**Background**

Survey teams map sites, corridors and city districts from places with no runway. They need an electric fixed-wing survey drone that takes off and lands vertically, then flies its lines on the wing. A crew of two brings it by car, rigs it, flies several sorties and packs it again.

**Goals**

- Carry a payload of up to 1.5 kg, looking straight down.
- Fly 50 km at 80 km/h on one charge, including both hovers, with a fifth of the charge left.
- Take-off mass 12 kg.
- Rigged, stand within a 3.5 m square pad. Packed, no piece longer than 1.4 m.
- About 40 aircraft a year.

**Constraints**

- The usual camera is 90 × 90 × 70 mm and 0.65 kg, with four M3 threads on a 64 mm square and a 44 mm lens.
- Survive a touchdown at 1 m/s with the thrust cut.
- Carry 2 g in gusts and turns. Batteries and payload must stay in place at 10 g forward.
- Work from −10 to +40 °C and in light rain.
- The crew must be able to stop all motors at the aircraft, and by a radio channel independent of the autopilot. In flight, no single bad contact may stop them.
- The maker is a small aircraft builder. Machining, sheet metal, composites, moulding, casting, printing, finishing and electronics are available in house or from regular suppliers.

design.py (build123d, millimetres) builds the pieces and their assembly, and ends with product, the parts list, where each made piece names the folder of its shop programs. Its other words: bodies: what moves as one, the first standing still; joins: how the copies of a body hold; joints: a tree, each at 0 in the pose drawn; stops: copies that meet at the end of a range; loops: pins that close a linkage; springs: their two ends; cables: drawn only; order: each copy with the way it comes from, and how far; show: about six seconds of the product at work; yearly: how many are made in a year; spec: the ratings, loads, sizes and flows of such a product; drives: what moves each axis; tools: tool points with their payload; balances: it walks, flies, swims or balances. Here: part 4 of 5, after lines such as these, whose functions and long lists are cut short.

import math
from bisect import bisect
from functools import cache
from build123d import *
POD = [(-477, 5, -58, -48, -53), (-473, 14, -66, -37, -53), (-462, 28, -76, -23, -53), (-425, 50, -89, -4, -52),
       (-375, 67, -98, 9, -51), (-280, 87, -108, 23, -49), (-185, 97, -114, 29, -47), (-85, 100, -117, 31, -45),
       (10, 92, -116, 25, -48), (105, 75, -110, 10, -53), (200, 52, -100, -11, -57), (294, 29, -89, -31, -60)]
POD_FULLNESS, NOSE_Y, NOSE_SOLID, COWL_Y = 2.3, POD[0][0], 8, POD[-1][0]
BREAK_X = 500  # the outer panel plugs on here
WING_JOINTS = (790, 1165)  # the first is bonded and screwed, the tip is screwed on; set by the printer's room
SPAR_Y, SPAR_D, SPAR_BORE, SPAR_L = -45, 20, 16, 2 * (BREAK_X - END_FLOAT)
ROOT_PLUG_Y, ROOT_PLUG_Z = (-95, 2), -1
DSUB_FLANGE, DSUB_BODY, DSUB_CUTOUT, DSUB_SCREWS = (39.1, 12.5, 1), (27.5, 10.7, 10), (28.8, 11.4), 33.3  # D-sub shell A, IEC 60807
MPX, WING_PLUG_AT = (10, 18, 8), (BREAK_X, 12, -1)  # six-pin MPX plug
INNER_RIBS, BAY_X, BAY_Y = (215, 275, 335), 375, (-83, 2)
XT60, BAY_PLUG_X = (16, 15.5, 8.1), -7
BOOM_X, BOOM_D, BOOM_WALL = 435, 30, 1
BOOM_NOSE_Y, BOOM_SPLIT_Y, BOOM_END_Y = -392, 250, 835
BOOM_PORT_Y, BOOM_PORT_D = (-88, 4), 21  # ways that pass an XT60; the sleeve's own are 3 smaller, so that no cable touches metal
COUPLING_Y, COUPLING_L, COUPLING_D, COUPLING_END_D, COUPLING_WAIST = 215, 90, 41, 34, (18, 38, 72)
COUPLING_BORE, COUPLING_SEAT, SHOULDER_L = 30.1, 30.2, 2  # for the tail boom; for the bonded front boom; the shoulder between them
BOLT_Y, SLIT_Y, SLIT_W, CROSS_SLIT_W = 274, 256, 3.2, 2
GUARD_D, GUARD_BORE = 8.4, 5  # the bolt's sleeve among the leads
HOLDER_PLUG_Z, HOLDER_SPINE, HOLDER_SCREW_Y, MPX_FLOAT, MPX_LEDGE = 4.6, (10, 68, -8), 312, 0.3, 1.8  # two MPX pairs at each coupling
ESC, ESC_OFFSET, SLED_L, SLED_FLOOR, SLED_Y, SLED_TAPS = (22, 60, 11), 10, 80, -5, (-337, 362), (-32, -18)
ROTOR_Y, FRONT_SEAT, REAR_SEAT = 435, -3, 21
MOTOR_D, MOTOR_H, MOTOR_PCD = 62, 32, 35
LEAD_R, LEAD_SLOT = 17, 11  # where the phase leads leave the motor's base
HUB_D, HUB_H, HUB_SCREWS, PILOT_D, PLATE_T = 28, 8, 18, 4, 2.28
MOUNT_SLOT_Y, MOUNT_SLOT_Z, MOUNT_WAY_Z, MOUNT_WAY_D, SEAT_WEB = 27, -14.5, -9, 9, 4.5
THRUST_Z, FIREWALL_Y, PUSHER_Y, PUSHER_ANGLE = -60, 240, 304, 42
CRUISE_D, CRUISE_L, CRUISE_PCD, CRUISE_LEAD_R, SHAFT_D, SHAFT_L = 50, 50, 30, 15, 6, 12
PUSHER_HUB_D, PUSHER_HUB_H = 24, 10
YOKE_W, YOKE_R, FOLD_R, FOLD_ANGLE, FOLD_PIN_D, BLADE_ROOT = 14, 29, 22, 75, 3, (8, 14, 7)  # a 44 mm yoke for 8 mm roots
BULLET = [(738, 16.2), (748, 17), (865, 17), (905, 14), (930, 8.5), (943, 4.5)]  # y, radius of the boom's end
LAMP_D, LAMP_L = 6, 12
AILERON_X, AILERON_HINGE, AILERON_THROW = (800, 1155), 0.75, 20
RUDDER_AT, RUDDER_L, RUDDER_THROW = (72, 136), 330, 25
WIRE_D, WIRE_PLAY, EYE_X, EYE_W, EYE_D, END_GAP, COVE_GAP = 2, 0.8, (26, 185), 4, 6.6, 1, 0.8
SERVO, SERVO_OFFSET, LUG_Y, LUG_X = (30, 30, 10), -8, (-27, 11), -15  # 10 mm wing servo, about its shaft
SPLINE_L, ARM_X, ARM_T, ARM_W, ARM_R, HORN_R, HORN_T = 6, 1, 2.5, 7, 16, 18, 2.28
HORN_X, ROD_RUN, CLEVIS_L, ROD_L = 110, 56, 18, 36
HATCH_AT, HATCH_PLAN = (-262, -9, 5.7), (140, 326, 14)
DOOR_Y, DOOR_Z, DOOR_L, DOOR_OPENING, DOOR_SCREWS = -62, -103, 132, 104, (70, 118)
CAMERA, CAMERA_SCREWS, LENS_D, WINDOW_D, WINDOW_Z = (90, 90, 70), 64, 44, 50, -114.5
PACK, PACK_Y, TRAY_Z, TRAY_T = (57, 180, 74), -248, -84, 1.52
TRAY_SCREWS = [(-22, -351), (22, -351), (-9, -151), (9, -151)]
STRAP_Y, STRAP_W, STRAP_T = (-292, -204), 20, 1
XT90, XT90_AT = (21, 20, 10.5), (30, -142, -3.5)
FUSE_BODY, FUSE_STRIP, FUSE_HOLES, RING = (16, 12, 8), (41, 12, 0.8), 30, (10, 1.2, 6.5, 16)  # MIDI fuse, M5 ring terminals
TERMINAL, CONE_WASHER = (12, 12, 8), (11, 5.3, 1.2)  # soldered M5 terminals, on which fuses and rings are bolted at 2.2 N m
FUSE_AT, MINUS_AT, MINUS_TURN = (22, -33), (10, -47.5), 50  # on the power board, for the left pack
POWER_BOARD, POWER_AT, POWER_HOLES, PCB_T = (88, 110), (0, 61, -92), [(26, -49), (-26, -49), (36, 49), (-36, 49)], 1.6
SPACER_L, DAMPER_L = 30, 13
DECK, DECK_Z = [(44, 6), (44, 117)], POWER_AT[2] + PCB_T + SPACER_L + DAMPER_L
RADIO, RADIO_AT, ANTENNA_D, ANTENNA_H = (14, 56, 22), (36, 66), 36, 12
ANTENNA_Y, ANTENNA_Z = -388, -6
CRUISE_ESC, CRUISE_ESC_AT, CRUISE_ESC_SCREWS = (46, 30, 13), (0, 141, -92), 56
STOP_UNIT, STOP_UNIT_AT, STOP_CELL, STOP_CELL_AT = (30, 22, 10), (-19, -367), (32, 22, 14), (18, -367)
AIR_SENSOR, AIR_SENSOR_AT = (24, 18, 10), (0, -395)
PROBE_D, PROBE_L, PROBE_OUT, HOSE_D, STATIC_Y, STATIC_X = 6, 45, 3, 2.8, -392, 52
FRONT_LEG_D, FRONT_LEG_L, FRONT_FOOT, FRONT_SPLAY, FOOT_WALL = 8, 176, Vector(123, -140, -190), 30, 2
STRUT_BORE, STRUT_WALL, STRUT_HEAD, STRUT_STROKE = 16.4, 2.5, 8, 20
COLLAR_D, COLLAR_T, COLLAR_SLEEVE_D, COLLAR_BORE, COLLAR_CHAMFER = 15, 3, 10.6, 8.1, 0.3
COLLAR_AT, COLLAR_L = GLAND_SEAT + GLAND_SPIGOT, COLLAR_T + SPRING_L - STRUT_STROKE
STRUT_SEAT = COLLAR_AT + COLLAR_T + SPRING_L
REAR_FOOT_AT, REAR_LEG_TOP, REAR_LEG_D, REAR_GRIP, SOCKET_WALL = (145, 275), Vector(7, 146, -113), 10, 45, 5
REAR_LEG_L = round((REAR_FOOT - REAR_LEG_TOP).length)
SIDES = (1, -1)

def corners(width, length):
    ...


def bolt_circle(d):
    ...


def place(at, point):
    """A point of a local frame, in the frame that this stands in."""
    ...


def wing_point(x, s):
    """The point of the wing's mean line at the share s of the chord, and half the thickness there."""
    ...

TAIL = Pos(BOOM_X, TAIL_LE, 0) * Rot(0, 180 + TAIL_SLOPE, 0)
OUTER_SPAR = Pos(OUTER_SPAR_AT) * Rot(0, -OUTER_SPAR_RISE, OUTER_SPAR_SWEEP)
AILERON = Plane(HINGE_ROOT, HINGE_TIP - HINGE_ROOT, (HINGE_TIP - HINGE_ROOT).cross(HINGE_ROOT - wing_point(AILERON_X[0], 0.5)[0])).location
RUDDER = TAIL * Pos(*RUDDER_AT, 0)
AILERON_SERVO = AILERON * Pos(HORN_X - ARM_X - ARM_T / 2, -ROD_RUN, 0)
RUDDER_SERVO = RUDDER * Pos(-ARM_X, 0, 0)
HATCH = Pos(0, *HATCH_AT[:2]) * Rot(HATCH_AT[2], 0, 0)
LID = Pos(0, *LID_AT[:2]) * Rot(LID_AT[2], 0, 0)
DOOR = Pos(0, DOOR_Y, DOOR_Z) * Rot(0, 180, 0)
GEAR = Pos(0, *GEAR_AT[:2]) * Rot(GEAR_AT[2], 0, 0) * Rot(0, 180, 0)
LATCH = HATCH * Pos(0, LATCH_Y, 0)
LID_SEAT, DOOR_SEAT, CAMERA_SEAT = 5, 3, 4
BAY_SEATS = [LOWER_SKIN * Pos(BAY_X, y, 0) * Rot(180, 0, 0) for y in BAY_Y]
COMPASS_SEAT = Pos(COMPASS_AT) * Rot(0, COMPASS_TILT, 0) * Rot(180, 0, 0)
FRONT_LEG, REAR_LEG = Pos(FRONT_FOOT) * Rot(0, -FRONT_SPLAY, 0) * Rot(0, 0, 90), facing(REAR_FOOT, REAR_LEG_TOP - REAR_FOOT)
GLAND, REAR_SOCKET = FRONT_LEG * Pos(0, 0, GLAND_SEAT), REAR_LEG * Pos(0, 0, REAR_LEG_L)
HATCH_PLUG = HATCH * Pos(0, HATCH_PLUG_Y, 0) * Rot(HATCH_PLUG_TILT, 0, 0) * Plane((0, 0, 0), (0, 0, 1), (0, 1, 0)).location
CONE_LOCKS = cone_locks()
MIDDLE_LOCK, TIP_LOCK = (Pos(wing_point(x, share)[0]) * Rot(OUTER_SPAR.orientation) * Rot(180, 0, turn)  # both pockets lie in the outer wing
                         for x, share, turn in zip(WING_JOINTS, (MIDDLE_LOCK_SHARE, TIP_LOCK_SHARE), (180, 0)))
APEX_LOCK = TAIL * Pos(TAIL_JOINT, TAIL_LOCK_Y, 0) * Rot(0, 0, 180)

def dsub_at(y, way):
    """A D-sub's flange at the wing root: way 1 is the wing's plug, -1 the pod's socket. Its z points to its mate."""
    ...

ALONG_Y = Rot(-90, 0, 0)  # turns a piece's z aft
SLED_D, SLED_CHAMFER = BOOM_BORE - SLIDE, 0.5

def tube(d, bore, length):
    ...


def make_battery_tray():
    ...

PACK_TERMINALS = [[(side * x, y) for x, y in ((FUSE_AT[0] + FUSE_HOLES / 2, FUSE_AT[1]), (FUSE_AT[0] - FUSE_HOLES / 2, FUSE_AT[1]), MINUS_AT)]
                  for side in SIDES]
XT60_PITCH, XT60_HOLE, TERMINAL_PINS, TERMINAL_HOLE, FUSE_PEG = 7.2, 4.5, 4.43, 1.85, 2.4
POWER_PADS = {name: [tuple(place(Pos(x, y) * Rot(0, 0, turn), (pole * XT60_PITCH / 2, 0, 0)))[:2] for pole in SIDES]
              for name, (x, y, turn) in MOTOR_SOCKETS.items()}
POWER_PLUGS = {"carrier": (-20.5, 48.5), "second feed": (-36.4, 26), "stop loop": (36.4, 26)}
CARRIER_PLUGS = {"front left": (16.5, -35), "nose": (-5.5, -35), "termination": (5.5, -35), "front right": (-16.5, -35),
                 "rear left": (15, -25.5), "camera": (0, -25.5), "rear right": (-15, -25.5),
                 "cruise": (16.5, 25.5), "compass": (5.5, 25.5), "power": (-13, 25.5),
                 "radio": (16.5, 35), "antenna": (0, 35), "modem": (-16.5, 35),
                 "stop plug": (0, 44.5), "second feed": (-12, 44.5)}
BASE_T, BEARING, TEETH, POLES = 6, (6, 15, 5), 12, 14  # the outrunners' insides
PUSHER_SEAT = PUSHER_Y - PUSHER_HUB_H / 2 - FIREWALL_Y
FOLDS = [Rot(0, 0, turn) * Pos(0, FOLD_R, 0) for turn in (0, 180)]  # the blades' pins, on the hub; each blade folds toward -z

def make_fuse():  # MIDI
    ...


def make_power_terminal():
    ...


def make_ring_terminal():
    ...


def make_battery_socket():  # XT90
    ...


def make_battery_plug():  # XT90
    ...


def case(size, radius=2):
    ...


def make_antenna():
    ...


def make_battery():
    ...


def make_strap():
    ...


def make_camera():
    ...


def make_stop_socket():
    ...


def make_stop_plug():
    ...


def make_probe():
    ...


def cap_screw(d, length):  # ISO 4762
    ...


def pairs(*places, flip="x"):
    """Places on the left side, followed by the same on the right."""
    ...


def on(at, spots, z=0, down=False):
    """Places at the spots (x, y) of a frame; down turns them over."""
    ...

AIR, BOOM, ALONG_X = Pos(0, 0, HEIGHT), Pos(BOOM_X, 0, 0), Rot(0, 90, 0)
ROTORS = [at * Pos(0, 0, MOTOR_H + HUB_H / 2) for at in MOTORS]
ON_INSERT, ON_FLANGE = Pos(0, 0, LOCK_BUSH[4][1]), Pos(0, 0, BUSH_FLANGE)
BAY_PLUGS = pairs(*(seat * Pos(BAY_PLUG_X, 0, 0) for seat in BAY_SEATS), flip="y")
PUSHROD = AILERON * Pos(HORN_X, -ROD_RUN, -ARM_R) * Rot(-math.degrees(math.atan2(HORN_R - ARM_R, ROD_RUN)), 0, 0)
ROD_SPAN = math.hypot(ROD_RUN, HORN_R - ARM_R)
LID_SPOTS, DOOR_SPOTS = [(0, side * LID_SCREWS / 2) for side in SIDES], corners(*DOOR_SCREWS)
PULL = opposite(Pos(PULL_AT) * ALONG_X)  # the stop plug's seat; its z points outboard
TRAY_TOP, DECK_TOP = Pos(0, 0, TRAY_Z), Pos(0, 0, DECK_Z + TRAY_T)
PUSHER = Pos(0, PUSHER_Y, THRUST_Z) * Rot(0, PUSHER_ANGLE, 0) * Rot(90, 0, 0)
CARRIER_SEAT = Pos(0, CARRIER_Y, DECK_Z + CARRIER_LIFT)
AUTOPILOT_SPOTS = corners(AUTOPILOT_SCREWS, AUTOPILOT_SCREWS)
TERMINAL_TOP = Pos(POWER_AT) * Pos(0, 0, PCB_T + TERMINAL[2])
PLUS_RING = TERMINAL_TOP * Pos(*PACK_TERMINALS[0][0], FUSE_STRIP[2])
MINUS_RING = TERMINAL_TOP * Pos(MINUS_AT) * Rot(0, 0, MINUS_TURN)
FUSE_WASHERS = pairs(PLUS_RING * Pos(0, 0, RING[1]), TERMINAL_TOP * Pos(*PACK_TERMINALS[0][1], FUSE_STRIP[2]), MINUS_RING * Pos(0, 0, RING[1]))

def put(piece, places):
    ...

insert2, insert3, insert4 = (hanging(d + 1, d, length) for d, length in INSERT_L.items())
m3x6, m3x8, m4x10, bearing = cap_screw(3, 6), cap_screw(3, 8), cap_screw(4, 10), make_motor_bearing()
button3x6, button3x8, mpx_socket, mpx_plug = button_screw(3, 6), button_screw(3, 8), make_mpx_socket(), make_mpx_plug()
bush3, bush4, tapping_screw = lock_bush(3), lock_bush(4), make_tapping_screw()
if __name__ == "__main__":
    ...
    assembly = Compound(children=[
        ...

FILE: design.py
        *put(make_antenna(), [Pos(0, ANTENNA_Y, ANTENNA_Z - ANTENNA_H), COMPASS_SEAT * Rot(180, 0, 0)]),  # Antenna
        AIR * Pos(0, 0, TRAY_Z - TRAY_T) * make_battery_tray(),  # Battery tray-1
        *put(insert3, on(TRAY_TOP, TRAY_SCREWS, -TRAY_T)),  # Tray insert
        *put(button3x6, on(TRAY_TOP, TRAY_SCREWS)),  # Tray screw
        *put(make_battery(), pairs(TRAY_TOP * Pos((PACK[0] + 0.4) / 2, PACK_Y))),  # Battery
        *put(make_strap(), [Pos(0, y, TRAY_Z - TRAY_T) for y in STRAP_Y]),  # Strap
        *put(make_battery_socket(), pairs(Pos(XT90_AT))),  # Battery socket
        *put(make_battery_plug(), pairs(Pos(XT90_AT))),  # Battery plug
        *put(make_power_terminal(), on(TERMINAL_TOP, sum(PACK_TERMINALS, []), -TERMINAL[2])),  # Power terminal
        *put(make_fuse(), pairs(TERMINAL_TOP * Pos(FUSE_AT))),  # Main fuse
        *put(make_ring_terminal(), pairs(PLUS_RING, MINUS_RING)),  # Ring terminal
        *put(tube(*CONE_WASHER), FUSE_WASHERS),  # Fuse washer
        *put(cap_screw(5, 8), [at * Pos(0, 0, CONE_WASHER[2]) for at in FUSE_WASHERS]),  # Fuse screw
        AIR * TRAY_TOP * Pos(STOP_UNIT_AT) * case(STOP_UNIT),  # Termination unit-1
        AIR * TRAY_TOP * Pos(STOP_CELL_AT) * case(STOP_CELL),  # Termination battery-1
        AIR * TRAY_TOP * Pos(AIR_SENSOR_AT) * case(AIR_SENSOR),  # Airspeed sensor-1
        AIR * Pos(0, NOSE_Y - PROBE_OUT, POD[0][4]) * ALONG_Y * make_probe(),  # Airspeed probe-1
        AIR * PULL * make_stop_socket(),  # Stop socket-1
        AIR * PULL * make_stop_plug(),  # Stop plug-1
        AIR * HATCH_PLUG * mpx_socket,  # Hatch socket-1
        AIR * HATCH_PLUG * mpx_plug,  # Hatch plug-1
        AIR * LATCH * insert4,  # Hatch insert-1
        AIR * LATCH * ON_INSERT * bush4,  # Hatch bush-1
        AIR * LATCH * ON_INSERT * ON_FLANGE * m4x10,  # Hatch screw-1
        *put(insert3, on(LID, LID_SPOTS)),  # Lid insert
        *put(cap_screw(3, 10), on(LID, LID_SPOTS, LID_SEAT)),  # Lid screw
        *put(insert3, on(DOOR, DOOR_SPOTS)),  # Door insert
        *put(m3x8, on(DOOR, DOOR_SPOTS, DOOR_SEAT)),  # Door screw
        AIR * Pos(0, DOOR_Y, DOOR_Z) * make_camera(),  # Camera-1
        *put(cap_screw(3, 10), on(DOOR, corners(CAMERA_SCREWS, CAMERA_SCREWS), CAMERA_SEAT)),  # Camera screw
        AIR * Pos(0, DOOR_Y, WINDOW_Z) * tube(WINDOW_D, 0, 1.5),  # Camera window-1
    ])


# ---------------------------------------------------------------- the product

UP, DOWN, FORE, AFT = [0, 0, 1], [0, 0, -1], [0, -1, 0], [0, 1, 0]
HANDS = (("left", 1, 0), ("right", -1, 1))  # name, sign of x, index
WHITE, DARK, GREY = "#d8d7d6 paint", "#48474b paint", "#7f7f86 plastic"
LIFT_MOTOR = "brushless outrunner motor 62 x 32, 170 rpm/V, 44 V 1200 W"
CRUISE_MOTOR = "brushless outrunner motor 50 x 50, 230 rpm/V, 44 V 1000 W"
FOLDING_PUSHER = "folding pusher propeller 14 x 10 inch, carbon blades with closing springs on a 44 mm yoke"
WING_SERVO = "wing servo 30 x 30 x 10, PWM, 12 V 1.2 A, 0.9 N m"


def copies(name, count, index=0):
    """The index-th set of so many copies of a piece."""
    return [f"{name}-{index * count + k + 1}" for k in range(count)]


def one(name, index=0):
    return f"{name}-{index + 1}"


def spot(point, side=1):
    """A point of the airframe's left side, or its mirror image, as the aircraft stands."""
    x, y, z = place(AIR, point)
    return [side * x, y, z]


def way(at, direction, side=1):
    x, y, z = place(at, direction) - at.position
    return [side * x, y, z]


def made(name, material, finish, **more):
    return {name: {"folder": name.lower().replace(" ", "_"), "material": material, "finish": finish, **more}}


def bought(name, finish, grams, material="ABS", **more):
    return {"bought": name, "finish": finish, "grams": grams, "material": material, **more}


def thread(d, start, end, male=False):
    return {"male": male, "d": d, "pitch": {2: 0.4, 3: 0.5, 4: 0.7, 5: 0.8, 6: 1}[d], "from": list(start), "to": list(end)}


def tapped(d, spots, z0, z1):
    return [thread(d, (x, y, z0), (x, y, z1)) for x, y in spots]


ALLOY, SHEET_ALLOY = "aluminium 6061-T6", "aluminium 5052-H32"
SHELLS = ["Pod centre", "Pod nose", "Tail cone", "Battery hatch", "Avionics lid", "Camera door", "Tail apex", "Gear saddle", "Wing cover",
          "Leg gland"] + [
    f"{name} {hand}" for hand, _, _ in HANDS
    for name in ("Inner wing", "Middle wing", "Outer wing", "Wing tip", "Aileron", "Aileron cover", "Tail panel", "Ruddervator", "Tail cover")]
# Screws in metal, and the spinner, go in with medium thread locker; those in inserts have a nylon patch. No join names this
STAINLESS = {
    "ISO4762 M5x8": ["Fuse screw"], "ISO4762 M4x10": ["Lock screw", "Motor screw", "Hatch screw", "Gear screw"],
    "ISO4762 M4x8": ["Cruise motor screw"], "ISO4762 M4x20": ["Clamp screw"], "ISO4762 M3x6": ["Controller screw", "Carrier screw"],
    "ISO4762 M3x8": ["Firewall screw", "Door screw"], "ISO4762 M3x10": ["Lid screw", "Camera screw", "Autopilot screw"],
    "ISO4762 M2x8": ["Servo screw"], "ISO7380 M3x6": ["Holder screw", "Deck screw", "Tray screw"],
    "ISO7380 M3x8": ["Tongue screw", "Key screw", "Leg screw"],
    "ISO7380 M3x16": ["Rotor screw"], "ISO7380 M4x8": ["Sled screw"], "ISO7380 M4x10": ["Mount screw"], "ISO10642 M4x40": ["Coupling bolt"],
    "TAPPING 2.2x6.5": ["Plug screw", "Socket screw", "Cover screw"], "ISO2338 6x30": ["Wing dowel"],
    "ISO2338 3x6": ["Boom pin"], "ISO2338 2x6": ["Clevis pin"], "ROD M2x36": ["Pushrod"], "ISO4032 M2": ["Clevis nut"]}
INSERTS = {
    "INSERT M2x4": ["Servo insert"], "INSERT M4x6": ["Lock insert", "Hatch insert", "Gear insert"], "STANDOFF M3x8": ["Standoff"],
    "INSERT M3x4": ["Tongue insert", "Holder insert", "Key insert", "Leg insert", "Firewall insert", "Controller insert", "Board insert",
                    "Tray insert", "Lid insert", "Door insert"]}

pieces = {
    **{name: entry for shell in SHELLS for name, entry in made(shell, "PA12", WHITE).items()},
    **made("Socket holder", "PA12", "grey plastic"), **made("Plug holder", "PA12", "grey plastic"),
    **made("Hatch seal", "foam", "black rubber"), **made("Lid seal", "foam", "black rubber"),
    **made("Controller sled", ALLOY, "aluminium", threads=[thread(4, (0, -SLED_FLOOR, z), (0, SLED_D / 2, z)) for z in SLED_TAPS]),
    **made("Front boom", ALLOY, WHITE), **made("Tail boom", ALLOY, WHITE),
    **made("Coupling", ALLOY, "#c4c0c2 paint",
           threads=[thread(4, *((-d / 2, 0, BOLT_Y - COUPLING_Y) for d in (COUPLING_D, COUPLING_BORE)))]),
    **made("Front mount", ALLOY, "#605e63 paint"), **made("Rear saddle", ALLOY, "#8e8c90 paint"), **made("Rear cap", ALLOY, "#8e8c90 paint"),
    **made("Spinner", ALLOY, "#c4c0c2 paint"), **made("Rotor plate", ALLOY, DARK),
    **made("Joiner", "aluminium 7075-T6", "aluminium"), **made("Firewall", ALLOY, "aluminium"), **made("Horn", ALLOY, "aluminium"),
    **made("Upper skin left", SHEET_ALLOY, WHITE), **made("Upper skin right", SHEET_ALLOY, WHITE), **made("Lower skin", SHEET_ALLOY, WHITE),
    **made("Leg collar", ALLOY, "aluminium"), **made("Leg spring", "spring steel", "zinc steel"),
    **made("Battery tray", SHEET_ALLOY, "aluminium"), **made("Avionics deck", SHEET_ALLOY, "aluminium"),
    **made("Aileron wire", "stainless steel 304", "stainless steel"), **made("Ruddervator wire", "stainless steel 304", "stainless steel"),
    **made("Power board", "FR4", "green"), **made("Carrier board", "FR4", "green"),
    **{name: {"bought": standard, "material": "stainless steel", "finish": "stainless steel"}
       for standard, names in STAINLESS.items() for name in names},
    **{name: {"bought": standard} for standard, names in INSERTS.items() for name in names},
    "Cross tube": bought(f"carbon fibre tube 20 x 16, {SPAR_L} long", "black plastic", 174, "carbon fibre"),
    "Outer spar": bought("carbon fibre tube 14 x 10, 700 long", "black plastic", 82, "carbon fibre"),
    "Tail spar": bought("carbon fibre tube 10 x 8, 415 long", "black plastic", 18, "carbon fibre"),
    "Front leg": bought(f"pultruded glass fibre rod {FRONT_LEG_D}, {FRONT_LEG_L} long", "#86848a plastic", 18, "glass fibre"),
    "Rear leg": bought(f"pultruded glass fibre rod {REAR_LEG_D}, {REAR_LEG_L} long", "#86848a plastic", 32, "glass fibre"),
    **{name: bought("flanged compression limiter for M4, 6 x 3", "stainless steel", 0.7, "stainless steel")
       for name in ("Lock bush", "Hatch bush", "Gear bush")},
    "Tongue bush": bought("flanged compression limiter for M3, 5 x 2", "stainless steel", 0.4, "stainless steel"),
    "Hinge bush": bought("bronze plain bush 2 x 3.5 x 4", "bronze", 0.2, "phosphor bronze"),
    "Dowel bush": bought("bronze plain bush 6 x 10 x 10", "bronze", 4, "phosphor bronze"),
    "Autopilot spacer": bought("round spacer 3.2 x 6 x 3", "aluminium", 0.2, "aluminium"),
    "Lift stator": bought(LIFT_MOTOR, DARK, 115, "steel", threads=tapped(4, bolt_circle(MOTOR_PCD), 0, BASE_T)),
    "Lift winding": bought(LIFT_MOTOR, "copper", 55, "copper"),
    "Lift bearing": bought(LIFT_MOTOR, "steel", 4, "steel"),
    "Lift bell": bought(LIFT_MOTOR, DARK, 102, "steel", threads=tapped(3, [(side * HUB_SCREWS / 2, 0) for side in SIDES], MOTOR_H, MOTOR_H - 6.5)),
    "Cruise stator": bought(CRUISE_MOTOR, DARK, 140, "steel", threads=tapped(4, bolt_circle(CRUISE_PCD), 0, BASE_T)),
    "Cruise winding": bought(CRUISE_MOTOR, "copper", 55, "copper"),
    "Cruise bearing": bought(CRUISE_MOTOR, "steel", 4, "steel"),
    "Cruise bell": bought(CRUISE_MOTOR, "#c4c0c2 paint", 125, "steel",
                          threads=[thread(6, (0, 0, PUSHER_SEAT + PUSHER_HUB_H + SHAFT_L), (0, 0, PUSHER_SEAT + PUSHER_HUB_H - 2), True)]),
    "Rotor ccw": bought("carbon propeller 22 x 7.2 inch, anticlockwise", GREY, 48, "carbon fibre"),
    "Rotor cw": bought("carbon propeller 22 x 7.2 inch, clockwise", GREY, 48, "carbon fibre"),
    "Pusher hub": bought(FOLDING_PUSHER, "#96949a paint", 14, "aluminium"),
    "Pusher blade": bought(FOLDING_PUSHER, "#96949a plastic", 12, "carbon fibre"),
    "Lift controller": bought("brushless speed controller 44 V 40 A, opto-isolated PWM input, potted, IP67, with rotor parking",
                              "black paint", 32, "aluminium"),
    "Cruise controller": bought("brushless speed controller 44 V 40 A, opto-isolated PWM input, with heat sink, lugs and rotor parking",
                                "black paint", 42, "aluminium"),
    "Servo": bought(WING_SERVO, "aluminium", 30, "aluminium"), "Servo arm": bought(WING_SERVO, "#c0281e paint", 2, "aluminium"),
    "Clevis": bought("clevis M2", "steel", 2, "steel", threads=[thread(2, (0, CLEVIS_L, 0), (0, 7.5, 0))]),
    "Root plug": bought("D-sub 7W2 plug, 2 x 40 A and 5 signals", "steel", 12, "steel"),
    "Root socket": bought("D-sub 7W2 socket, 2 x 40 A and 5 signals", "steel", 12, "steel"),
    **{f"{place_name} {half}": bought(f"MPX {half}, 6 pins of 12 A", "green plastic", 2, "PA6")
       for place_name in ("Panel", "Boom", "Hatch") for half in ("plug", "socket")},
    "Panel socket": bought("MPX socket with screw flange, 6 pins of 12 A", "green plastic", 3, "PA6"),
    "Bay plug": bought("XT60 plug 60 A", "yellow plastic", 3, "PA6"), "Bay socket": bought("XT60 socket 60 A", "yellow plastic", 3, "PA6"),
    "Main fuse": bought("MIDI fuse 80 A 58 V", "blue plastic", 5, "copper"),
    "Power terminal": bought("board terminal M5, 85 A, tinned brass", "tin", 7, "brass", threads=tapped(5, [(0, 0)], TERMINAL[2], 0)),
    "Fuse washer": bought("conical spring washer DIN 6796 for M5", "stainless steel", 0.7, "stainless steel"),
    "Ring terminal": bought("ring terminal M5 for 8 mm2", "copper", 2, "copper"),
    "Battery plug": bought("XT90-S anti-spark plug 90 A", "yellow plastic", 8, "PA6"),
    "Battery socket": bought("XT90 socket 90 A", "yellow plastic", 7, "PA6"),
    "Battery": bought("lithium battery pack 12S 44.4 V 8 Ah 15C with protection board and thermistor", "#23395d plastic", 1700),
    "Strap": bought("hook-and-loop strap 20 mm", "black fabric", 8, "fabric", flexible=True),
    "Autopilot": bought("autopilot module 38 x 38 with three inertial sensors, 5 V 2.5 W", "#e07820 paint", 35, "aluminium",
                        threads=tapped(3, AUTOPILOT_SPOTS, 0, 7)),
    "Radio": bought("telemetry radio 868 MHz with antenna, 5 V 2 W", "black paint", 30, "aluminium"),
    "Modem": bought("cellular modem with antenna, 5 V 2 W", "black plastic", 25),
    "Antenna": bought("satellite receiver with antenna and compass, terminated CAN, 5 V 0.5 W", "black plastic", 24),
    "Termination unit": bought("flight termination receiver with two relays, 12 V 0.3 W, with charger, monitor and off-timer for a 2S backup cell",
                               "red plastic", 12),
    "Termination battery": bought("lithium battery pack 2S 7.4 V 0.35 Ah with protection board and thermistor", "#23395d plastic", 20),
    "Airspeed sensor": bought("differential pressure sensor, terminated CAN, 5 V 0.1 W", "black plastic", 6),
    "Airspeed probe": bought("pitot probe 6 mm", "stainless steel", 5, "stainless steel"),
    "Stop socket": bought("jack socket 3.5 mm, 8 x 14, parting at 5 to 20 N", "black plastic", 2),
    "Stop plug": bought("jack plug 3.5 mm with bridged contacts and a red grip", "red plastic", 3),
    "Tail lamp": bought("LED position light 6 mm, 12 V 0.3 W", "clear", 1, "PC"),
    "Camera": bought("survey camera 61 MP with 35 mm lens and recorder, 12 V 8 W", "black paint", 650, "aluminium",
                     threads=tapped(3, corners(CAMERA_SCREWS, CAMERA_SCREWS), 0, 8)),
    "Camera window": bought("optical glass disc 50 x 1.5", "clear", 7, "glass"),
    "Lead bush": bought("rubber cable bush for an 11 mm hole, 8 long", "black rubber", 0.4, "rubber"),
    "Foot": bought("rubber end cap for 8 mm rod", "#6c6b70 rubber", 1, "rubber"),
    "Rear foot": bought("rubber end cap for 10 mm rod", "#6c6b70 rubber", 2, "rubber"),
    "Spacer": bought("hexagon spacer M3 x 30, male and female", "aluminium", 3, "aluminium",
                     threads=[thread(3, (0, 0, 0), (0, 0, -6), True), thread(3, (0, 0, SPACER_L), (0, 0, SPACER_L - 7))]),
    "Damper": bought("silicone vibration mount 8 x 13 with steel M3 stud and nut", "black rubber", 2, "steel",  # only its ends are steel
                     threads=[thread(3, (0, 0, 0), (0, 0, -6), True), thread(3, (0, 0, DAMPER_L), (0, 0, DAMPER_L - 5))]),
}

bodies, joints, loops, drives, joins, stops, springs = {"airframe": []}, [], [], [], [], [], []


def join(kind, piece, *others):
    joins.extend([piece, other, kind] for other in others)


def heat_set(piece, *inserts):
    join("press", piece, *inserts)  # knurled inserts, melted into their holes


def taped(piece, *units):
    join("glue", piece, *units)  # interlocking tape, from which a unit can be peeled


def hinge(name, parent, members, at, axis, limit=None):
    bodies[name] = members
    joints.append({"name": name, "type": "hinge", "on": parent, "moves": name, "at": at, "axis": axis,
                   **({"range": [-limit, limit]} if limit else {})})


def drive(joint, fixed, moving, rated, peak, speed):
    drives.append({"joint": joint, "by": [fixed, moving], "rated": rated, "peak": peak, "speed": speed})


LIFT = ["left front rotor", "left rear rotor", "right front rotor", "right rear rotor"]
BLADES, SPIN = ["Rotor ccw-1", "Rotor cw-1", "Rotor cw-2", "Rotor ccw-2"], [1, -1, -1, 1]
for k, name in enumerate(LIFT):
    hinge(name, "airframe", [one("Lift bell", k), BLADES[k], one("Rotor plate", k), *copies("Rotor screw", 2, k)], spot(ROTORS[k].position),
          [0, 0, SPIN[k]])
    drive(name, one("Lift stator", k), one("Lift bell", k), 0.9, 1.7, 5400 * 6)
hinge("pusher", "airframe", ["Cruise bell-1", "Pusher hub-1", "Spinner-1"], spot((0, PUSHER_Y, THRUST_Z)), AFT)
drive("pusher", "Cruise stator-1", "Cruise bell-1", 0.6, 1.1, 9000 * 6)
FOLDING = ["first pusher blade", "second pusher blade"]
for name, blade, at in zip(FOLDING, copies("Pusher blade", 2), FOLDS):
    bodies[name] = [blade]
    joints.append({"name": name, "type": "hinge", "on": "pusher", "moves": name, "at": spot((PUSHER * at).position),
                   "axis": way(PUSHER * at, (-1, 0, 0)), "range": [0, FOLD_ANGLE], "holds_by": "load"})  # their own spin opens them
    stops += [{"joint": name, "at": angle, "between": [blade, "Pusher hub-1"]} for angle in (0, FOLD_ANGLE)]

for hand, side, i in HANDS:
    aileron, crank, rod, rudder = (f"{hand} {name}" for name in ("aileron", "aileron servo", "pushrod", "ruddervator"))
    axis = way(AILERON, (1, 0, 0), side)
    wing_bushes, aileron_bushes, tail_bushes, rudder_bushes = (copies("Hinge bush", 3, 4 * i + k) for k in range(4))
    hinge(aileron, "airframe", [f"Aileron {hand}-1", one("Horn", i), *aileron_bushes], spot(AILERON.position, side), axis, AILERON_THROW)
    hinge(crank, "airframe", [one("Servo arm", 2 * i)], spot(AILERON_SERVO.position, side), axis)
    hinge(rod, crank, [one("Pushrod", i), *(copy for name in ("Clevis", "Clevis nut", "Clevis pin") for copy in copies(name, 2, i))],
          spot(PUSHROD.position, side), axis)
    loops.append({"between": [rod, aileron], "at": spot(place(PUSHROD, (0, ROD_SPAN, 0)), side), "axis": axis})
    drive(aileron, one("Servo", 2 * i), one("Servo arm", 2 * i), 0.33, 1.0, 590)
    hinge(rudder, "airframe", [f"Ruddervator {hand}-1", one("Servo arm", 2 * i + 1), *rudder_bushes], spot(RUDDER.position, side),
          way(RUDDER, (1, 0, 0), side), RUDDER_THROW)
    drive(rudder, one("Servo", 2 * i + 1), one("Servo arm", 2 * i + 1), 0.3, 0.9, 665)

    strut, collar = f"{hand} front leg", one("Leg collar", i)
    bodies[strut] = [one("Front leg", i), one("Foot", i), collar]
    joints.append({"name": strut, "type": "slide", "on": "airframe", "moves": strut, "at": spot(GLAND.position, side),
                   "axis": way(FRONT_LEG, UP, side), "range": [0, STRUT_STROKE]})
    stops += [{"joint": strut, "at": at, "between": [collar, other]} for at, other in ((0, one("Leg gland", i)), (STRUT_STROKE, "Pod centre-1"))]
    springs.append({"copy": one("Leg spring", i), "from": ["airframe", spot(place(FRONT_LEG, (0, 0, STRUT_SEAT)), side)],
                    "to": [strut, spot(place(FRONT_LEG, (0, 0, COLLAR_AT + COLLAR_T)), side)]})

    inner, middle, outer, tip, panel = (f"{name} {hand}-1" for name in ("Inner wing", "Middle wing", "Outer wing", "Wing tip", "Tail panel"))
    wing_pin, tail_pin, saddle_pin = copies("Boom pin", 3, i)
    join("glue", inner, one("Front boom", i), wing_pin, one("Wing dowel", 2 * i), one("Lock bush", 2 * i + 1), f"Upper skin {hand}-1",
         one("Lower skin", i))
    join("glue", middle, outer, one("Outer spar", i), one("Joiner", i), one("Wing dowel", 2 * i + 1), one("Panel plug", i))
    join("glue", outer, *wing_bushes, one("Tongue bush", 2 * i), one("Tongue bush", 7 + i))
    join("glue", "Pod centre-1", one("Lock bush", 2 * i), one("Dowel bush", i))
    join("glue", "Tail apex-1", one("Tongue bush", 2 * i + 1))
    join("glue", one("Front boom", i), one("Coupling", i))
    join("glue", one("Rear saddle", i), saddle_pin)
    join("glue", one("Socket holder", i), *copies("Boom socket", 2, i))
    join("glue", one("Plug holder", i), *copies("Boom plug", 2, i))
    join("glue", panel, one("Tail spar", i), one("Tail boom", i), tail_pin, one("Tail lamp", i), *tail_bushes)
    join("clamp", one("Tail boom", i), one("Coupling", i), one("Rear saddle", i), one("Rear cap", i))  # the bolt at 2 N m, the cap's screws at 1
    join("press", one("Front mount", i), one("Lead bush", 2 * i))
    join("press", one("Rear saddle", i), one("Lead bush", 2 * i + 1))
    join("glue", f"Aileron {hand}-1", one("Horn", i), *aileron_bushes)
    join("glue", f"Ruddervator {hand}-1", one("Servo arm", 2 * i + 1), *rudder_bushes)
    join("glue", wing_bushes[-1], one("Aileron wire", i))
    join("glue", tail_bushes[-1], one("Ruddervator wire", i))
    heat_set(inner, one("Lock insert", 2 * i))
    heat_set(middle, one("Lock insert", 2 * i + 1), one("Tongue insert", 7 + i))
    heat_set(outer, *copies("Servo insert", 2, 2 * i))
    heat_set(tip, one("Tongue insert", 2 * i))
    heat_set(panel, *copies("Servo insert", 2, 2 * i + 1), one("Tongue insert", 2 * i + 1))
    heat_set(one("Plug holder", i), one("Holder insert", i))
    heat_set(one("Socket holder", i), one("Key insert", i))
    join("glue", "Pod centre-1", one("Battery socket", i))
    join("press", one("Battery socket", i), one("Battery plug", i))  # held by its spring contacts, and pulled by hand
    join("tie", one("Battery", i), *copies("Strap", 2))  # the straps close by hook and loop
    join("glue", "Gear saddle-1", one("Rear leg", i))
    join("glue", one("Front leg", i), collar)
    join("press", one("Front leg", i), one("Foot", i))
    join("press", one("Rear leg", i), one("Rear foot", i))
for k in range(4):
    join("press", one("Clevis", k), one("Clevis pin", k))  # the pin comes with the clevis, and is kept by its spring clip
    join("glue", one("Controller sled", k), one("Lift controller", k))  # thermal adhesive; paste lies between sled and boom
    taped(one("Wing cover", k), one("Bay socket", k))
    join("press", one("Bay socket", k), one("Bay plug", k))  # held by its spring contacts, and pulled by hand
CONE_INSERTS, CONE_BUSHES, CONE_SCREWS = ([one(f"Tongue {name}", 4 + k) for k in range(len(CONE_LOCKS))] for name in ("insert", "bush", "screw"))
join("glue", "Pod centre-1", "Pod nose-1", "Hatch seal-1", "Lid seal-1", "Hatch socket-1", *CONE_BUSHES)
join("glue", "Gear saddle-1", *copies("Gear bush", 4))
join("solder", "Power board-1", *copies("Power terminal", 6))  # each by nine pins, which are left undrawn
join("glue", "Pod nose-1", "Airspeed probe-1", "Hatch seal-1")
heat_set("Pod nose-1", *copies("Tray insert", 2))
heat_set("Pod centre-1", *copies("Tray insert", 2, 1), *copies("Board insert", 4), *copies("Controller insert", 2), *copies("Lid insert", 2),
         *copies("Door insert", 4), *copies("Gear insert", 4), *copies("Leg insert", 4), "Hatch insert-1")
heat_set("Tail cone-1", *copies("Firewall insert", 4), *CONE_INSERTS)
join("press", "Avionics deck-1", *copies("Standoff", 4))  # self-clinching: the sheet flows into a groove under their heads
taped("Avionics deck-1", "Radio-1", "Modem-1")
taped("Wing cover-5", "Antenna-2")
taped("Battery tray-1", "Termination unit-1", "Termination battery-1", "Airspeed sensor-1")
taped("Battery hatch-1", "Antenna-1")
join("tie", "Battery tray-1", *copies("Strap", 2))
join("glue", "Battery hatch-1", "Hatch plug-1", "Hatch bush-1")
join("glue", "Wing tip right-1", "Stop socket-1")
join("press", "Stop socket-1", "Stop plug-1")  # held by its spring contacts, and pulled by hand
join("glue", "Camera door-1", "Camera window-1")


# ---------------------------------------------------------------- order of assembly
#
# Whatever must line up with a mate is bonded with that mate in place and waxed: a flanged bush goes into the shut joint with its screw,
# a dowel's bush and the booms' sockets ride in on their dowel and their plugs, and a hinge's bushes are glued after its wire.

def step(names, direction=None, travel=30, path=(), **more):
    names = [names] if isinstance(names, str) else names
    return {"put": names, **({"from": direction, "travel": travel} if direction else {}),
            **({"path": list(path)} if path else {}), **more}


def group(name, steps, direction=None, travel=30, **more):
    """A sub-assembly that is built aside and then put in."""
    return [{"group": name, "steps": steps}, step(f"@{name}", direction, travel, **more)]


def outrunner(kind, k):
    return [one(f"{kind} stator", k), one(f"{kind} winding", k), *copies(f"{kind} bearing", 2, k), one(f"{kind} bell", k)]


def controller(k, travel):
    return group(f"controller {k + 1}", [step(one("Controller sled", k)), step(one("Lift controller", k), UP)], FORE, travel)


def servo_steps(k, cover, outward):
    return [step(copies("Servo insert", 2, k), outward), step([one("Servo", k), one("Servo arm", k)], outward, 40), step(cover, outward),
            step(copies("Servo screw", 2, k), outward)]


def bush_steps(k, frame, side):
    """The bushes of the k-th hinge are laid in dry: the step for the fixed ones, and those for the surface's."""
    fixed, moving = (copies("Hinge bush", 3, 2 * k + n) for n in range(2))
    back = way(frame, (-EYE_W - 0.5, 0, 0), side)
    return (step(fixed, path=[back, way(frame, (0, 80, 0), side)]),
            [step(moving[:2], path=[back, way(frame, (0, -20, 0), side)]), step(moving[2], way(frame, (1, 0, 0), side), 10)])


def inner_wing_steps(hand, side, i):
    """The boom is pinned and bonded first. The looms then go in from its two ends, the pigtails from the root, and they meet at the hand holes."""
    inboard, outboard = [-side, 0, 0], [side, 0, 0]
    motor = [step(one("Front mount", i)), step(one("Lead bush", 2 * i), AFT, 60), step(outrunner("Lift", 2 * i), UP, 40),
             step(copies("Motor screw", 4, 2 * i), DOWN)]
    sockets = [step(one("Socket holder", i)), step(one("Key insert", i), DOWN)]
    covers = []
    for k, seat in enumerate(BAY_SEATS, 2 * i):
        below = way(seat, UP, side)
        cover = [step(one("Wing cover", k)), step(one("Bay socket", k), way(seat, DOWN, side)), step(one("Bay plug", k), outboard)]
        covers += [*group(f"wing cover {k + 1}", cover, below), step(copies("Cover screw", 2, k), below)]
    return [step(f"Inner wing {hand}-1"), step(f"Upper skin {hand}-1", UP), step(one("Lower skin", i), DOWN), step(one("Lock insert", 2 * i), UP),
            step(one("Wing dowel", 2 * i), inboard), step(one("Dowel bush", i), inboard),
            step(one("Front boom", i), FORE, 450), step(one("Boom pin", 3 * i), DOWN),
            step(one("Coupling", i), AFT, 50), *group(f"{hand} socket holder", sockets, AFT, 100), step(one("Key screw", i), DOWN),
            *controller(2 * i, 110), *group(f"{hand} front drive", motor, FORE, 60), step(copies("Mount screw", 2, i), DOWN),
            step(one("Panel socket", i), outboard), step(copies("Socket screw", 2, i), outboard),
            step(copies("Root plug", 2, i), inboard), step(copies("Plug screw", 4, i), inboard), *covers]


def outer_panel_steps(hand, side, i):
    inboard, along, under = [-side, 0, 0], way(OUTER_SPAR, (1, 0, 0), side), way(TIP_LOCK, UP, side)
    hinge_way, below = way(AILERON, (1, 0, 0), side), way(AILERON, (0, 0, -1), side)
    fixed, moving = bush_steps(2 * i, AILERON, side)
    surface = [step(f"Aileron {hand}-1"), step(one("Horn", i), below), *moving]
    rod = [step(one("Pushrod", i)),
           *(step(one(name, 2 * i + k), way(PUSHROD, (0, end, 0), side)) for name in ("Clevis nut", "Clevis") for k, end in enumerate((-1, 1)))]
    bay = [step(f"Outer wing {hand}-1"), fixed,
           *group(f"{hand} aileron with horn", surface, way(AILERON, (0, 1, 0), side), 80), step(one("Aileron wire", i), hinge_way, 360),
           # the six bushes are now bonded through their ports
           *servo_steps(2 * i, f"Aileron cover {hand}-1", below), *group(f"{hand} linkage", rod, below),
           step(copies("Clevis pin", 2, i), hinge_way, 12)]
    return [step(f"Middle wing {hand}-1"), step(one("Lock insert", 2 * i + 1), DOWN), step(one("Tongue insert", 7 + i), under),
            step([one("Wing dowel", 2 * i + 1), one("Panel plug", i)], inboard),
            step(one("Joiner", i), inboard, 160), step(one("Outer spar", i), along, 300), *group(f"{hand} aileron bay", bay, along, 440),
            *group(f"{hand} tip", [step(f"Wing tip {hand}-1"), step(one("Tongue insert", 2 * i), under),
                                   *([step("Stop socket-1", [side, 0, 0])] if hand == "right" else [])], along, 60),
            *(step([one(name, 7 + i), one(name, 2 * i)], under) for name in ("Tongue bush", "Tongue screw"))]


def tail_half_steps(hand, side, i):
    up_panel = way(TAIL, (1, 0, 0), side)
    fixed, moving = bush_steps(2 * i + 1, RUDDER, side)
    motor = [step(one("Rear saddle", i)), step([one("Lead bush", 2 * i + 1), one("Boom pin", 3 * i + 2)], UP),
             step(outrunner("Lift", 2 * i + 1), UP, 40), step(copies("Motor screw", 4, 2 * i + 1), DOWN)]
    plugs = [step(one("Plug holder", i)), step(one("Holder insert", i), DOWN), step(copies("Boom plug", 2, i), FORE)]
    return [step(f"Tail panel {hand}-1"), step(one("Tongue insert", 2 * i + 1), way(APEX_LOCK, UP, side)), step(one("Tail lamp", i), AFT), fixed,
            *servo_steps(2 * i + 1, f"Tail cover {hand}-1", way(TAIL, (0, 0, -1), side)),
            *group(f"{hand} ruddervator with bushes", [step(f"Ruddervator {hand}-1"), *moving], AFT, 80),
            step(one("Ruddervator wire", i), up_panel, 330),  # the six bushes are now bonded through their ports
            step(one("Tail spar", i), up_panel, 400), step(one("Tail boom", i), FORE, 110), step(one("Boom pin", 3 * i + 1), DOWN),
            *controller(2 * i + 1, 170), step(copies("Sled screw", 2, i), DOWN),
            *group(f"{hand} boom plugs", plugs, FORE, 80), step(one("Holder screw", i), DOWN), step(copies("Boom socket", 2, i), FORE),
            *group(f"{hand} rear drive", motor, UP), step(one("Rear cap", i), DOWN), step(copies("Clamp screw", 4, i), DOWN)]


def front_leg_steps(hand, side, i):
    up_leg, down_leg = way(FRONT_LEG, UP, side), way(FRONT_LEG, DOWN, side)
    strut = [step(one("Front leg", i)), step(one("Leg collar", i), up_leg, 70), step(one("Leg spring", i), up_leg, 70),
             step(one("Leg gland", i), down_leg, 130), step(one("Foot", i), down_leg)]
    return [step(copies("Leg insert", 2, i), down_leg), *group(f"{hand} strut", strut, down_leg, 90), step(copies("Leg screw", 2, i), down_leg)]


HATCH_UP, LID_UP, GEAR_DOWN = way(HATCH, UP), way(LID, UP), way(GEAR, UP)
cruise_drive = [step("Firewall-1"), step(outrunner("Cruise", 0), AFT), step(copies("Cruise motor screw", 4), FORE)]
cone = [step("Tail cone-1"), step(copies("Firewall insert", 4), FORE, 60), *group("cruise drive", cruise_drive, FORE, 140),
        step(copies("Firewall screw", 4), FORE, 70), *(step(insert, way(at, UP)) for insert, at in zip(CONE_INSERTS, CONE_LOCKS))]
nose = [step("Pod nose-1"), step(copies("Tray insert", 2), UP, 110), step("Airspeed probe-1", FORE, 55)]
gear = [step("Gear saddle-1"), *(step(one(name, i), way(REAR_LEG, DOWN, side), 60) for _, side, i in HANDS for name in ("Rear leg", "Rear foot"))]
power = [step("Power board-1"), step(copies("Power terminal", 6), UP)]
flight_board = [step("Carrier board-1"), step(copies("Autopilot spacer", 4), UP), step("Autopilot-1", UP), step(copies("Autopilot screw", 4), DOWN)]
avionics = [step("Avionics deck-1"), step(copies("Standoff", 4), DOWN), *group("autopilot on its carrier", flight_board, UP),
            step(copies("Carrier screw", 4), UP), step(["Radio-1", "Modem-1"], UP)]
compass = [step("Wing cover-5"), step("Antenna-2", way(COMPASS_SEAT, DOWN))]
tray = [step("Battery tray-1"), step(["Termination unit-1", "Termination battery-1", "Airspeed sensor-1"], UP)]
payload = [step("Camera door-1"), step("Camera window-1", DOWN), step("Camera-1", UP), step(copies("Camera screw", 4), DOWN)]
hatch = [step("Battery hatch-1"), step("Antenna-1", DOWN),
         step("Hatch plug-1", way(HATCH_PLUG, (-1, 0, 0)))]
tail = [step("Tail apex-1")]
for hand, side, i in HANDS:
    tail += [*group(f"{hand} tail half", tail_half_steps(hand, side, i), way(TAIL, (-1, 0, 0), side), 40),
             *(step(one(name, 2 * i + 1), way(APEX_LOCK, UP, side)) for name in ("Tongue bush", "Tongue screw"))]

order = [
    step("Pod centre-1"), step(copies("Tray insert", 2, 1) + copies("Board insert", 4) + copies("Controller insert", 2), UP, 130),
    step(copies("Lid insert", 2), LID_UP), step("Hatch insert-1", HATCH_UP), step(copies("Door insert", 4), DOWN),
    step(copies("Battery socket", 2), FORE, 70), step("Hatch socket-1", way(HATCH_PLUG, (1, 0, 0)), 50),
    step(copies("Gear insert", 4), GEAR_DOWN), *(s for hand, side, i in HANDS for s in front_leg_steps(hand, side, i)),
    *group("rear gear", gear, GEAR_DOWN), step(copies("Gear bush", 4), GEAR_DOWN, 45), step(copies("Gear screw", 4), GEAR_DOWN, 45),
    *(s for _, side, i in HANDS for s in (step(copies("Root socket", 2, i), [side, 0, 0]), step(copies("Plug screw", 4, 2 + i), [side, 0, 0]))),
    *group("nose", nose, FORE), *group("cone", cone, AFT),
    *(step(name, way(at, UP)) for names in (CONE_BUSHES, CONE_SCREWS) for name, at in zip(names, CONE_LOCKS)),
    step("Cruise controller-1", UP, 130), step(copies("Controller screw", 2), UP, 110),
    *group("power board", power, UP, 130), step(copies("Spacer", 4), UP, 120), step(copies("Main fuse", 2), UP, 120),
    step(copies("Ring terminal", 4), path=[[0, 0, 30], [0, 5, 0], [0, 0, 90]]), step(copies("Fuse washer", 6), UP, 120),
    step(copies("Fuse screw", 6), UP, 120), step(copies("Damper", 4), UP, 90),
    *group("avionics", avionics, UP, 90), step(copies("Deck screw", 4), UP, 80),
    *group("battery floor", tray, UP, 130), step(copies("Tray screw", 4), UP, 130), step("Hatch seal-1", HATCH_UP, 50), step("Lid seal-1", LID_UP),
    step("Avionics lid-1", LID_UP), step(copies("Lid screw", 2), LID_UP), *group("payload", payload, DOWN, 100), step(copies("Door screw", 4), DOWN),
    # It is rigged with the packs out, and a trestle under the first wing of each pair: inner wings, then tail, then outer panels.
    step("Cross tube-1", [1, 0, 0], 670),
    *(s for hand, side, i in HANDS for s in group(f"{hand} inner wing", inner_wing_steps(hand, side, i), [side, 0, 0], 390)),
    step(["Lock bush-1", "Lock bush-3"], UP), step(["Lock screw-1", "Lock screw-3"], UP),
    *group("tail", tail, AFT, 80), step(copies("Coupling bolt", 2), [1, 0, 0], 50),
    *(s for hand, side, i in HANDS for s in group(f"{hand} outer panel", outer_panel_steps(hand, side, i), [side, 0, 0], 170)),
    step(["Lock bush-2", "Lock bush-4"], DOWN), step(["Lock screw-2", "Lock screw-4"], DOWN),
    *group("compass", compass, way(COMPASS_SEAT, UP)), step(copies("Cover screw", 2, 4), way(COMPASS_SEAT, UP)),
    step(BLADES, UP), step(copies("Rotor plate", 4), UP), step(copies("Rotor screw", 8), UP),
    step(["Pusher hub-1", *copies("Pusher blade", 2)], AFT), step("Spinner-1", AFT),
    step("Battery-1", UP, 130), step("Battery-2", UP, 130), step(copies("Strap", 2), in_place="tied"),
    step(copies("Battery plug", 2), path=[[0, -14, 0], [0, 0, 50]]),
    *group("hatch", hatch, turn={"at": spot(place(HATCH, (0, -HATCH_PLAN[1] / 2, 20))), "axis": [1, 0, 0], "angle": 8},
           path=[[0, 10, 3], [0, 0, 60]]),
    step("Hatch bush-1", HATCH_UP, 40), step("Hatch screw-1", HATCH_UP, 40),
    step("Stop plug-1", [-1, 0, 0]),
]


# ---------------------------------------------------------------- cables
#
# Rails
#   +44 V   two 12S packs in parallel: 40 A in hover, 148 A with all five motors at their peak. That is 74 A for each pack's XT90-S (90 A),
#           8 mm2 leads, M5 terminals (85 A) and 80 A fuse. Either pack alone carries a hover.
#   return  of all five motors: four MOSFETs on the power board. Closing the stop loop first charges the controllers through 22 ohm,
#           and turns the MOSFETs on 0.4 s later. They ride through 0.2 s of contact bounce.
#   +12 V A fused step-down on the power board, 5 A: left servos and lamp (2.5 A, 3.15 A fuse), and the safe rail
#   +12 V B fused step-down on the power board, 5 A: right servos and lamp (likewise), camera (0.7 A, 1.6 A fuse), and the safe rail
#   safe    from A and B through a diode each, 1 A: stop loop, gate driver, both 5 V step-downs, termination unit (by a resettable fuse).
#           It reaches the carrier board by two cables, each with a supply, a return and plugs of its own
#   +5 V    two step-downs on the carrier board, 2 A each: one for the autopilot alone; one for radios and sensors, by two resettable fuses
#   +7.4 V  the termination unit's backup cell. The unit charges it, reports its voltage, and switches off 30 minutes after the safe rail.
# Loads, and what reaches them
#   front motors   30 A peak, 35 A fuse: controller in the front boom; XT60, 2.5 mm2 pair and signal cable through the front root plug
#   rear motors    30 A peak, 35 A fuse: controller in the tail boom; the same through the rear root plug, then the pair through the lower boom plug, three pins a pole, and the signal through the upper one
#   cruise motor   27 A peak, 35 A fuse: controller on the pod's floor; XT60, 2.5 mm2 pair and signal cable; driven only when airborne
#   commands       each controller and servo has a PWM line of its own; the controllers' inputs are opto-isolated and take no supply
#   brakes         electric, by the controllers; each motor's parking sensor has a thin lead beside its phases
#   ailerons       12 V and PWM from the carrier board, through the rear root plug and the panel plug
#   ruddervators   12 V and PWM from the carrier board, through the rear root plug and the upper boom plug; tail lamps likewise
#   sensors        two CAN lines with 120 ohm at both ends: one through the hatch plug to the front receiver; one from the receiver in
#                  the left wing, by three spare pins each of the panel plug and the front root plug, past the autopilot to the airspeed sensor
#   radios, camera and termination unit: one lead each to the carrier board
#   airspeed       one hose from the probe, and two from the static ports that meet in a tee on the sensor
#   stop loop      from one latching plug on the power board: the termination unit's two relays side by side, each on its own wires and
#                  pins; and then, through the carrier board, the stop plug in the right wing tip, by two spare pins each of the front
#                  root plug and the panel plug. On the ground either cuts all five motors, and the autopilot, which reads the loop,
#                  disarms until it is armed anew. From lift-off to touchdown the autopilot's airborne line bridges the stop plug and its
#                  leads on the power board, so no single contact in the loop stops the motors; the termination unit still cuts them.
#                  Before each flight the relays are opened in turn, and the bridge is tried.
# Each motor's supply pair is twisted
# The small plugs and bullets, the ties, and the spare length by which a controller, a cover or the camera is drawn out are left undrawn

MAIN_D, POWER_D, PHASE_D, BUS_D, CORE_D = 5, 3.4, 2.6, 2.4, 1.3  # a bus cable has up to four thin cores
RED, BLACK, ORANGE = "red rubber", "black rubber", "orange rubber"
cables = []


def cable(d, finish, *points, sides=(1,)):
    """A cable along straight runs, with each corner bent to 3.6 diameters where there is room."""
    points = [Vector(p) for p in points]
    runs = [b - a for a, b in zip(points, points[1:])]
    ways = [run.normalized() for run in runs]
    needs = [0, *(3.6 * d * math.tan(math.radians(a.get_angle(b)) / 2) for a, b in zip(ways, ways[1:])), 0]
    through = [(points[0], ways[0])]
    for k in range(1, len(points) - 1):
        cut = needs[k] * min(1, *(0.97 * runs[j].length / (needs[j] + needs[j + 1]) for j in (k - 1, k)))
        through += [(points[k] - ways[k - 1] * cut, ways[k - 1]), (points[k] + ways[k] * cut, ways[k])]
    through.append((points[-1], ways[-1]))
    for side in sides:
        cables.append({"d": d, "finish": finish, "through": [["airframe", spot(p, side), [side * w.X, w.Y, w.Z]] for p, w in through]})


def ribbon(across, *points, cores=((1, RED), (0, ORANGE), (-1, BLACK))):
    """Supply, signals and return side by side, on both sides of the aircraft."""
    for k, finish in cores:
        cable(CORE_D, finish, *(Vector(p) + Vector(across) * (k * CORE_D) for p in points), sides=SIDES)


def rising(origin, spot_on_board, height):
    """The first two points of a lead that stands up from a board."""
    foot = Vector(origin) + Vector(*spot_on_board, PCB_T)
    return foot, Vector(foot.X, foot.Y, height)


def from_power(spot_on_board, height):
    return rising(POWER_AT, spot_on_board, height)


def from_carrier(plug, height):
    return rising(CARRIER_SEAT.position, CARRIER_PLUGS[plug], height)


SOCKET_BACK, PLUG_BACK = (dsub_at(0, way).position.X + way * DSUB_BODY[2] for way in (-1, 1))
FRONT_PLUG_Y, REAR_PLUG_Y = ROOT_PLUG_Y
ESC_FRONT, ESC_BACK = ([y + turn * ESC_OFFSET + way * ESC[1] / 2 for y, turn in zip(SLED_Y, SIDES)] for way in (-1, 1))
SPLIT_FRONT, SPLIT_BACK = BOOM_SPLIT_Y - MPX[0], BOOM_SPLIT_Y + MPX[0]
XT90_BACK, XT90_FRONT = XT90_AT[1] + XT90[1], XT90_AT[1] - XT90[1]

# Batteries: each pack's two leads, and the pair from its socket round the camera to the power board
for pole, finish, ring, bends in ((1, RED, PLUS_RING, [(37, 2, -78), (60, -20, -70), (60, -70, -52), (58, -84, -26)]),
                                  (-1, BLACK, MINUS_RING, [(34, -7, -79), (53, -18, -79), (53, -62, -56), (50, -78, -24)])):
    x = XT90_AT[0] + 5 * pole
    cable(MAIN_D, finish, (x, PACK_Y - 25, TRAY_Z + PACK[2]), (x, PACK_Y - 5, XT90_AT[2]), (x, XT90_FRONT, XT90_AT[2]), sides=SIDES)
    cable(MAIN_D, finish, place(ring, (0, -RING[3], RING[2] / 2 + 0.2)), *bends, (x, -104, XT90_AT[2]), (x, XT90_BACK, XT90_AT[2]), sides=SIDES)

# Lift motors: pod, inner wing, booms
XT60_BEND = POWER_AT[2] + 38  # over the mated plugs
PAST_GUARD = GUARD_D / 2 + 2  # the height at which leads pass the coupling bolt's sleeve


def at_bay_plug(k, pole, way):
    """The first two points of a lead that leaves the k-th hand hole's plug inboard (way -1) or outboard (1)."""
    return [place(BAY_PLUGS[k], (way * (XT60[0] + out), -pole * XT60_PITCH / 2, -XT60[2] / 2)) for out in (0, 6)]


for k, (pole, finish) in enumerate(((-1, RED), (1, BLACK))):
    front, rear = POWER_PADS["front left"][k], POWER_PADS["rear left"][k]
    y = FRONT_PLUG_Y + 8 * pole
    cable(POWER_D, finish, *from_power(front, XT60_BEND), (66 + 5 * k, 24, XT60_BEND), (66 + 5 * k, -60, -38), (74, y, -22), (104, y, ROOT_PLUG_Z),
          (SOCKET_BACK, y, ROOT_PLUG_Z), sides=SIDES)
    cable(POWER_D, finish, (PLUG_BACK, y, ROOT_PLUG_Z), (INNER_RIBS[1] + 10, y, ROOT_PLUG_Z), *reversed(at_bay_plug(0, pole, -1)), sides=SIDES)
    cable(POWER_D, finish, *at_bay_plug(0, pole, 1), (412, BOOM_PORT_Y[0], 3.6 * pole), (BOOM_X, BOOM_PORT_Y[0], 3.6 * pole),
          (BOOM_X, -150, 3.6 * pole), (BOOM_X + 4.5 * pole, -200, 1), (BOOM_X + 4.5 * pole, ESC_BACK[0], 1), sides=SIDES)
    y = REAR_PLUG_Y + 8 * pole
    cable(POWER_D, finish, *from_power(rear, XT60_BEND), (66 + 4 * k, 50, XT60_BEND), (72, y, -28), (104, y, ROOT_PLUG_Z),
          (SOCKET_BACK, y, ROOT_PLUG_Z), sides=SIDES)
    cable(POWER_D, finish, (PLUG_BACK, y, ROOT_PLUG_Z), (INNER_RIBS[1] + 10, y, ROOT_PLUG_Z), *reversed(at_bay_plug(1, pole, -1)), sides=SIDES)
    cable(POWER_D, finish, *at_bay_plug(1, pole, 1), (412, BOOM_PORT_Y[1] + 1.5, 3.6 * pole), (BOOM_X, BOOM_PORT_Y[1] + 1.5, 3.6 * pole),
          (BOOM_X, 100, 3.6 * pole), (BOOM_X + 4.5 * pole, 190, -HOLDER_PLUG_Z), (BOOM_X + 4.5 * pole, SPLIT_FRONT, -HOLDER_PLUG_Z), sides=SIDES)
    under_guard = [(SPLIT_BACK, -HOLDER_PLUG_Z), (BOLT_Y - 4, -PAST_GUARD), (BOLT_Y + 8, -PAST_GUARD), (ESC_FRONT[1] - 10, 1), (ESC_FRONT[1], 1)]
    cable(POWER_D, finish, *((BOOM_X + 4.5 * pole, y, z) for y, z in under_guard), sides=SIDES)
cable(BUS_D, ORANGE, *from_carrier("front left", -18), (40, 0, -18), (52, -66, -16), (80, FRONT_PLUG_Y, -8), (104, FRONT_PLUG_Y, ROOT_PLUG_Z),
      (SOCKET_BACK, FRONT_PLUG_Y, ROOT_PLUG_Z), sides=SIDES)
cable(BUS_D, ORANGE, (PLUG_BACK, FRONT_PLUG_Y, ROOT_PLUG_Z), (370, FRONT_PLUG_Y, ROOT_PLUG_Z), (405, BOOM_PORT_Y[0], 0), (BOOM_X, BOOM_PORT_Y[0], 0),
      (BOOM_X, ESC_BACK[0], 0), sides=SIDES)
ribbon((0, 1, 0), *from_carrier("rear left", -16), (75, REAR_PLUG_Y, -12), (104, REAR_PLUG_Y, ROOT_PLUG_Z), (SOCKET_BACK, REAR_PLUG_Y, ROOT_PLUG_Z))
ribbon((0, 0, 1), (PLUG_BACK, REAR_PLUG_Y + 2, ROOT_PLUG_Z), (370, REAR_PLUG_Y + 2, ROOT_PLUG_Z), (405, BOOM_PORT_Y[1] + 1.5, 0),
       (BOOM_X, BOOM_PORT_Y[1] + 1.5, 0), (BOOM_X, 120, 0), (BOOM_X, 190, HOLDER_PLUG_Z), (BOOM_X, SPLIT_FRONT, HOLDER_PLUG_Z))
cable(BUS_D, ORANGE, *((BOOM_X, y, z) for y, z in ((SPLIT_BACK, HOLDER_PLUG_Z), (BOLT_Y - 4, PAST_GUARD), (BOLT_Y + 8, PAST_GUARD),
                                                   (ESC_FRONT[1] - 12, 1), (ESC_FRONT[1], 1))), sides=SIDES)
MOTOR_LEADS = [(PHASE_D, BLACK, x, 0) for x in (-2.7, 0, 2.7)] + [(CORE_D, ORANGE, 0, 2.2)]  # three phases, and the parking sensor over them
for d, finish, x, up in MOTOR_LEADS:
    front = [(ESC_FRONT[0], -3), (SLED_Y[0] - SLED_L / 2 - 3, -3), (BOOM_NOSE_Y + 3, MOUNT_WAY_Z), (LEAD_R + 3 - ROTOR_Y, MOUNT_WAY_Z)]
    cable(d, finish, *((BOOM_X + x, y, z + up) for y, z in front), (BOOM_X + x, LEAD_R - 2 + 2 * up - ROTOR_Y, FRONT_SEAT), sides=SIDES)
    y = ROTOR_Y - LEAD_R - up
    cable(d, finish, (BOOM_X + x, ESC_BACK[1], up), (BOOM_X + x, y, up), (BOOM_X + x, y, REAR_SEAT), sides=SIDES)

# Servos and tail lamps
ribbon((0, 0, 1), (PLUG_BACK, REAR_PLUG_Y - 2, ROOT_PLUG_Z), (BOOM_X + 22, REAR_PLUG_Y - 2, ROOT_PLUG_Z),
       (BREAK_X - 22, *WING_PLUG_AT[1:]), (BREAK_X - MPX[0], *WING_PLUG_AT[1:]))
ribbon((0, 0, 1), (BREAK_X + MPX[0], *WING_PLUG_AT[1:]), (BREAK_X + 25, *WING_PLUG_AT[1:]),
       *(wing_point(x, 0.56)[0] for x in (BREAK_X + 72, WING_JOINTS[0] + 8)),
       *(place(AILERON_SERVO, (x, -SERVO_OFFSET, 0)) for x in (-56, -SERVO[0])))
PAST_REAR_DRIVE = [(4, SPLIT_BACK, HOLDER_PLUG_Z + 0.6), (4, BOLT_Y - 4, PAST_GUARD + 0.6), (4, ESC_FRONT[1] - 12, 9.5),
                   (4, ESC_BACK[1] + 6, 9.5), (9, ROTOR_Y - LEAD_R - 8, 3), (9, 500, 3)]
ribbon(way(TAIL, (0, 0, 1)), *((BOOM_X - x, y, z) for x, y, z in PAST_REAR_DRIVE), (BOOM_X, 850, 0),
       *(place(RUDDER_SERVO, (x, SERVO_OFFSET, 0)) for x in (ARM_X - RUDDER_AT[0], -SERVO[0])))
ribbon((0.5, 0, 0), *((BOOM_X + x, y, z) for x, y, z in PAST_REAR_DRIVE), (BOOM_X + 5, 880, -3), (BOOM_X, 915, 0),
       (BOOM_X, BULLET[-1][0] + 2.5 - LAMP_L, 0), cores=((1, RED), (-1, BLACK)))

# Cruise drive
ESC_TOP = CRUISE_ESC_AT[2] + CRUISE_ESC[2]
for pad, x, finish in zip(POWER_PADS["cruise"], (-3.6, 3.6), (RED, BLACK)):
    cable(POWER_D, finish, *from_power(pad, XT60_BEND), (x, CRUISE_ESC_AT[1], XT60_BEND), (x, CRUISE_ESC_AT[1], ESC_TOP))
for d, finish, x, up in MOTOR_LEADS:
    cable(d, finish, *((x, y, z + up) for y, z in ((CRUISE_ESC_AT[1] + CRUISE_ESC[1] / 2, -84), (166, -84), (196, THRUST_Z - CRUISE_LEAD_R),
                                                   (FIREWALL_Y, THRUST_Z - CRUISE_LEAD_R))))
cable(BUS_D, ORANGE, *from_carrier("cruise", -22), (30, 104, -22), (37, 140, -28), (37, 142, -62), (16, CRUISE_ESC_AT[1] + 6, -62),
      (16, CRUISE_ESC_AT[1] + 6, ESC_TOP))

# Avionics
cable(4, BLACK, *from_carrier("power", -19), (-30, 106, -19), (-38, 140, -30), (-38, 140, -60), *reversed(from_power(POWER_PLUGS["carrier"], -60)))
cable(BUS_D, BLACK, *from_carrier("second feed", -26), (-50, 100, -26), (-50, 100, -68), *reversed(from_power(POWER_PLUGS["second feed"], -68)))
for side, plug in zip(SIDES, ("radio", "modem")):
    cable(BUS_D, BLACK, *from_carrier(plug, -14), (side * RADIO_AT[0], 80, -14), (side * RADIO_AT[0], 80, DECK_Z + TRAY_T + RADIO[2]))
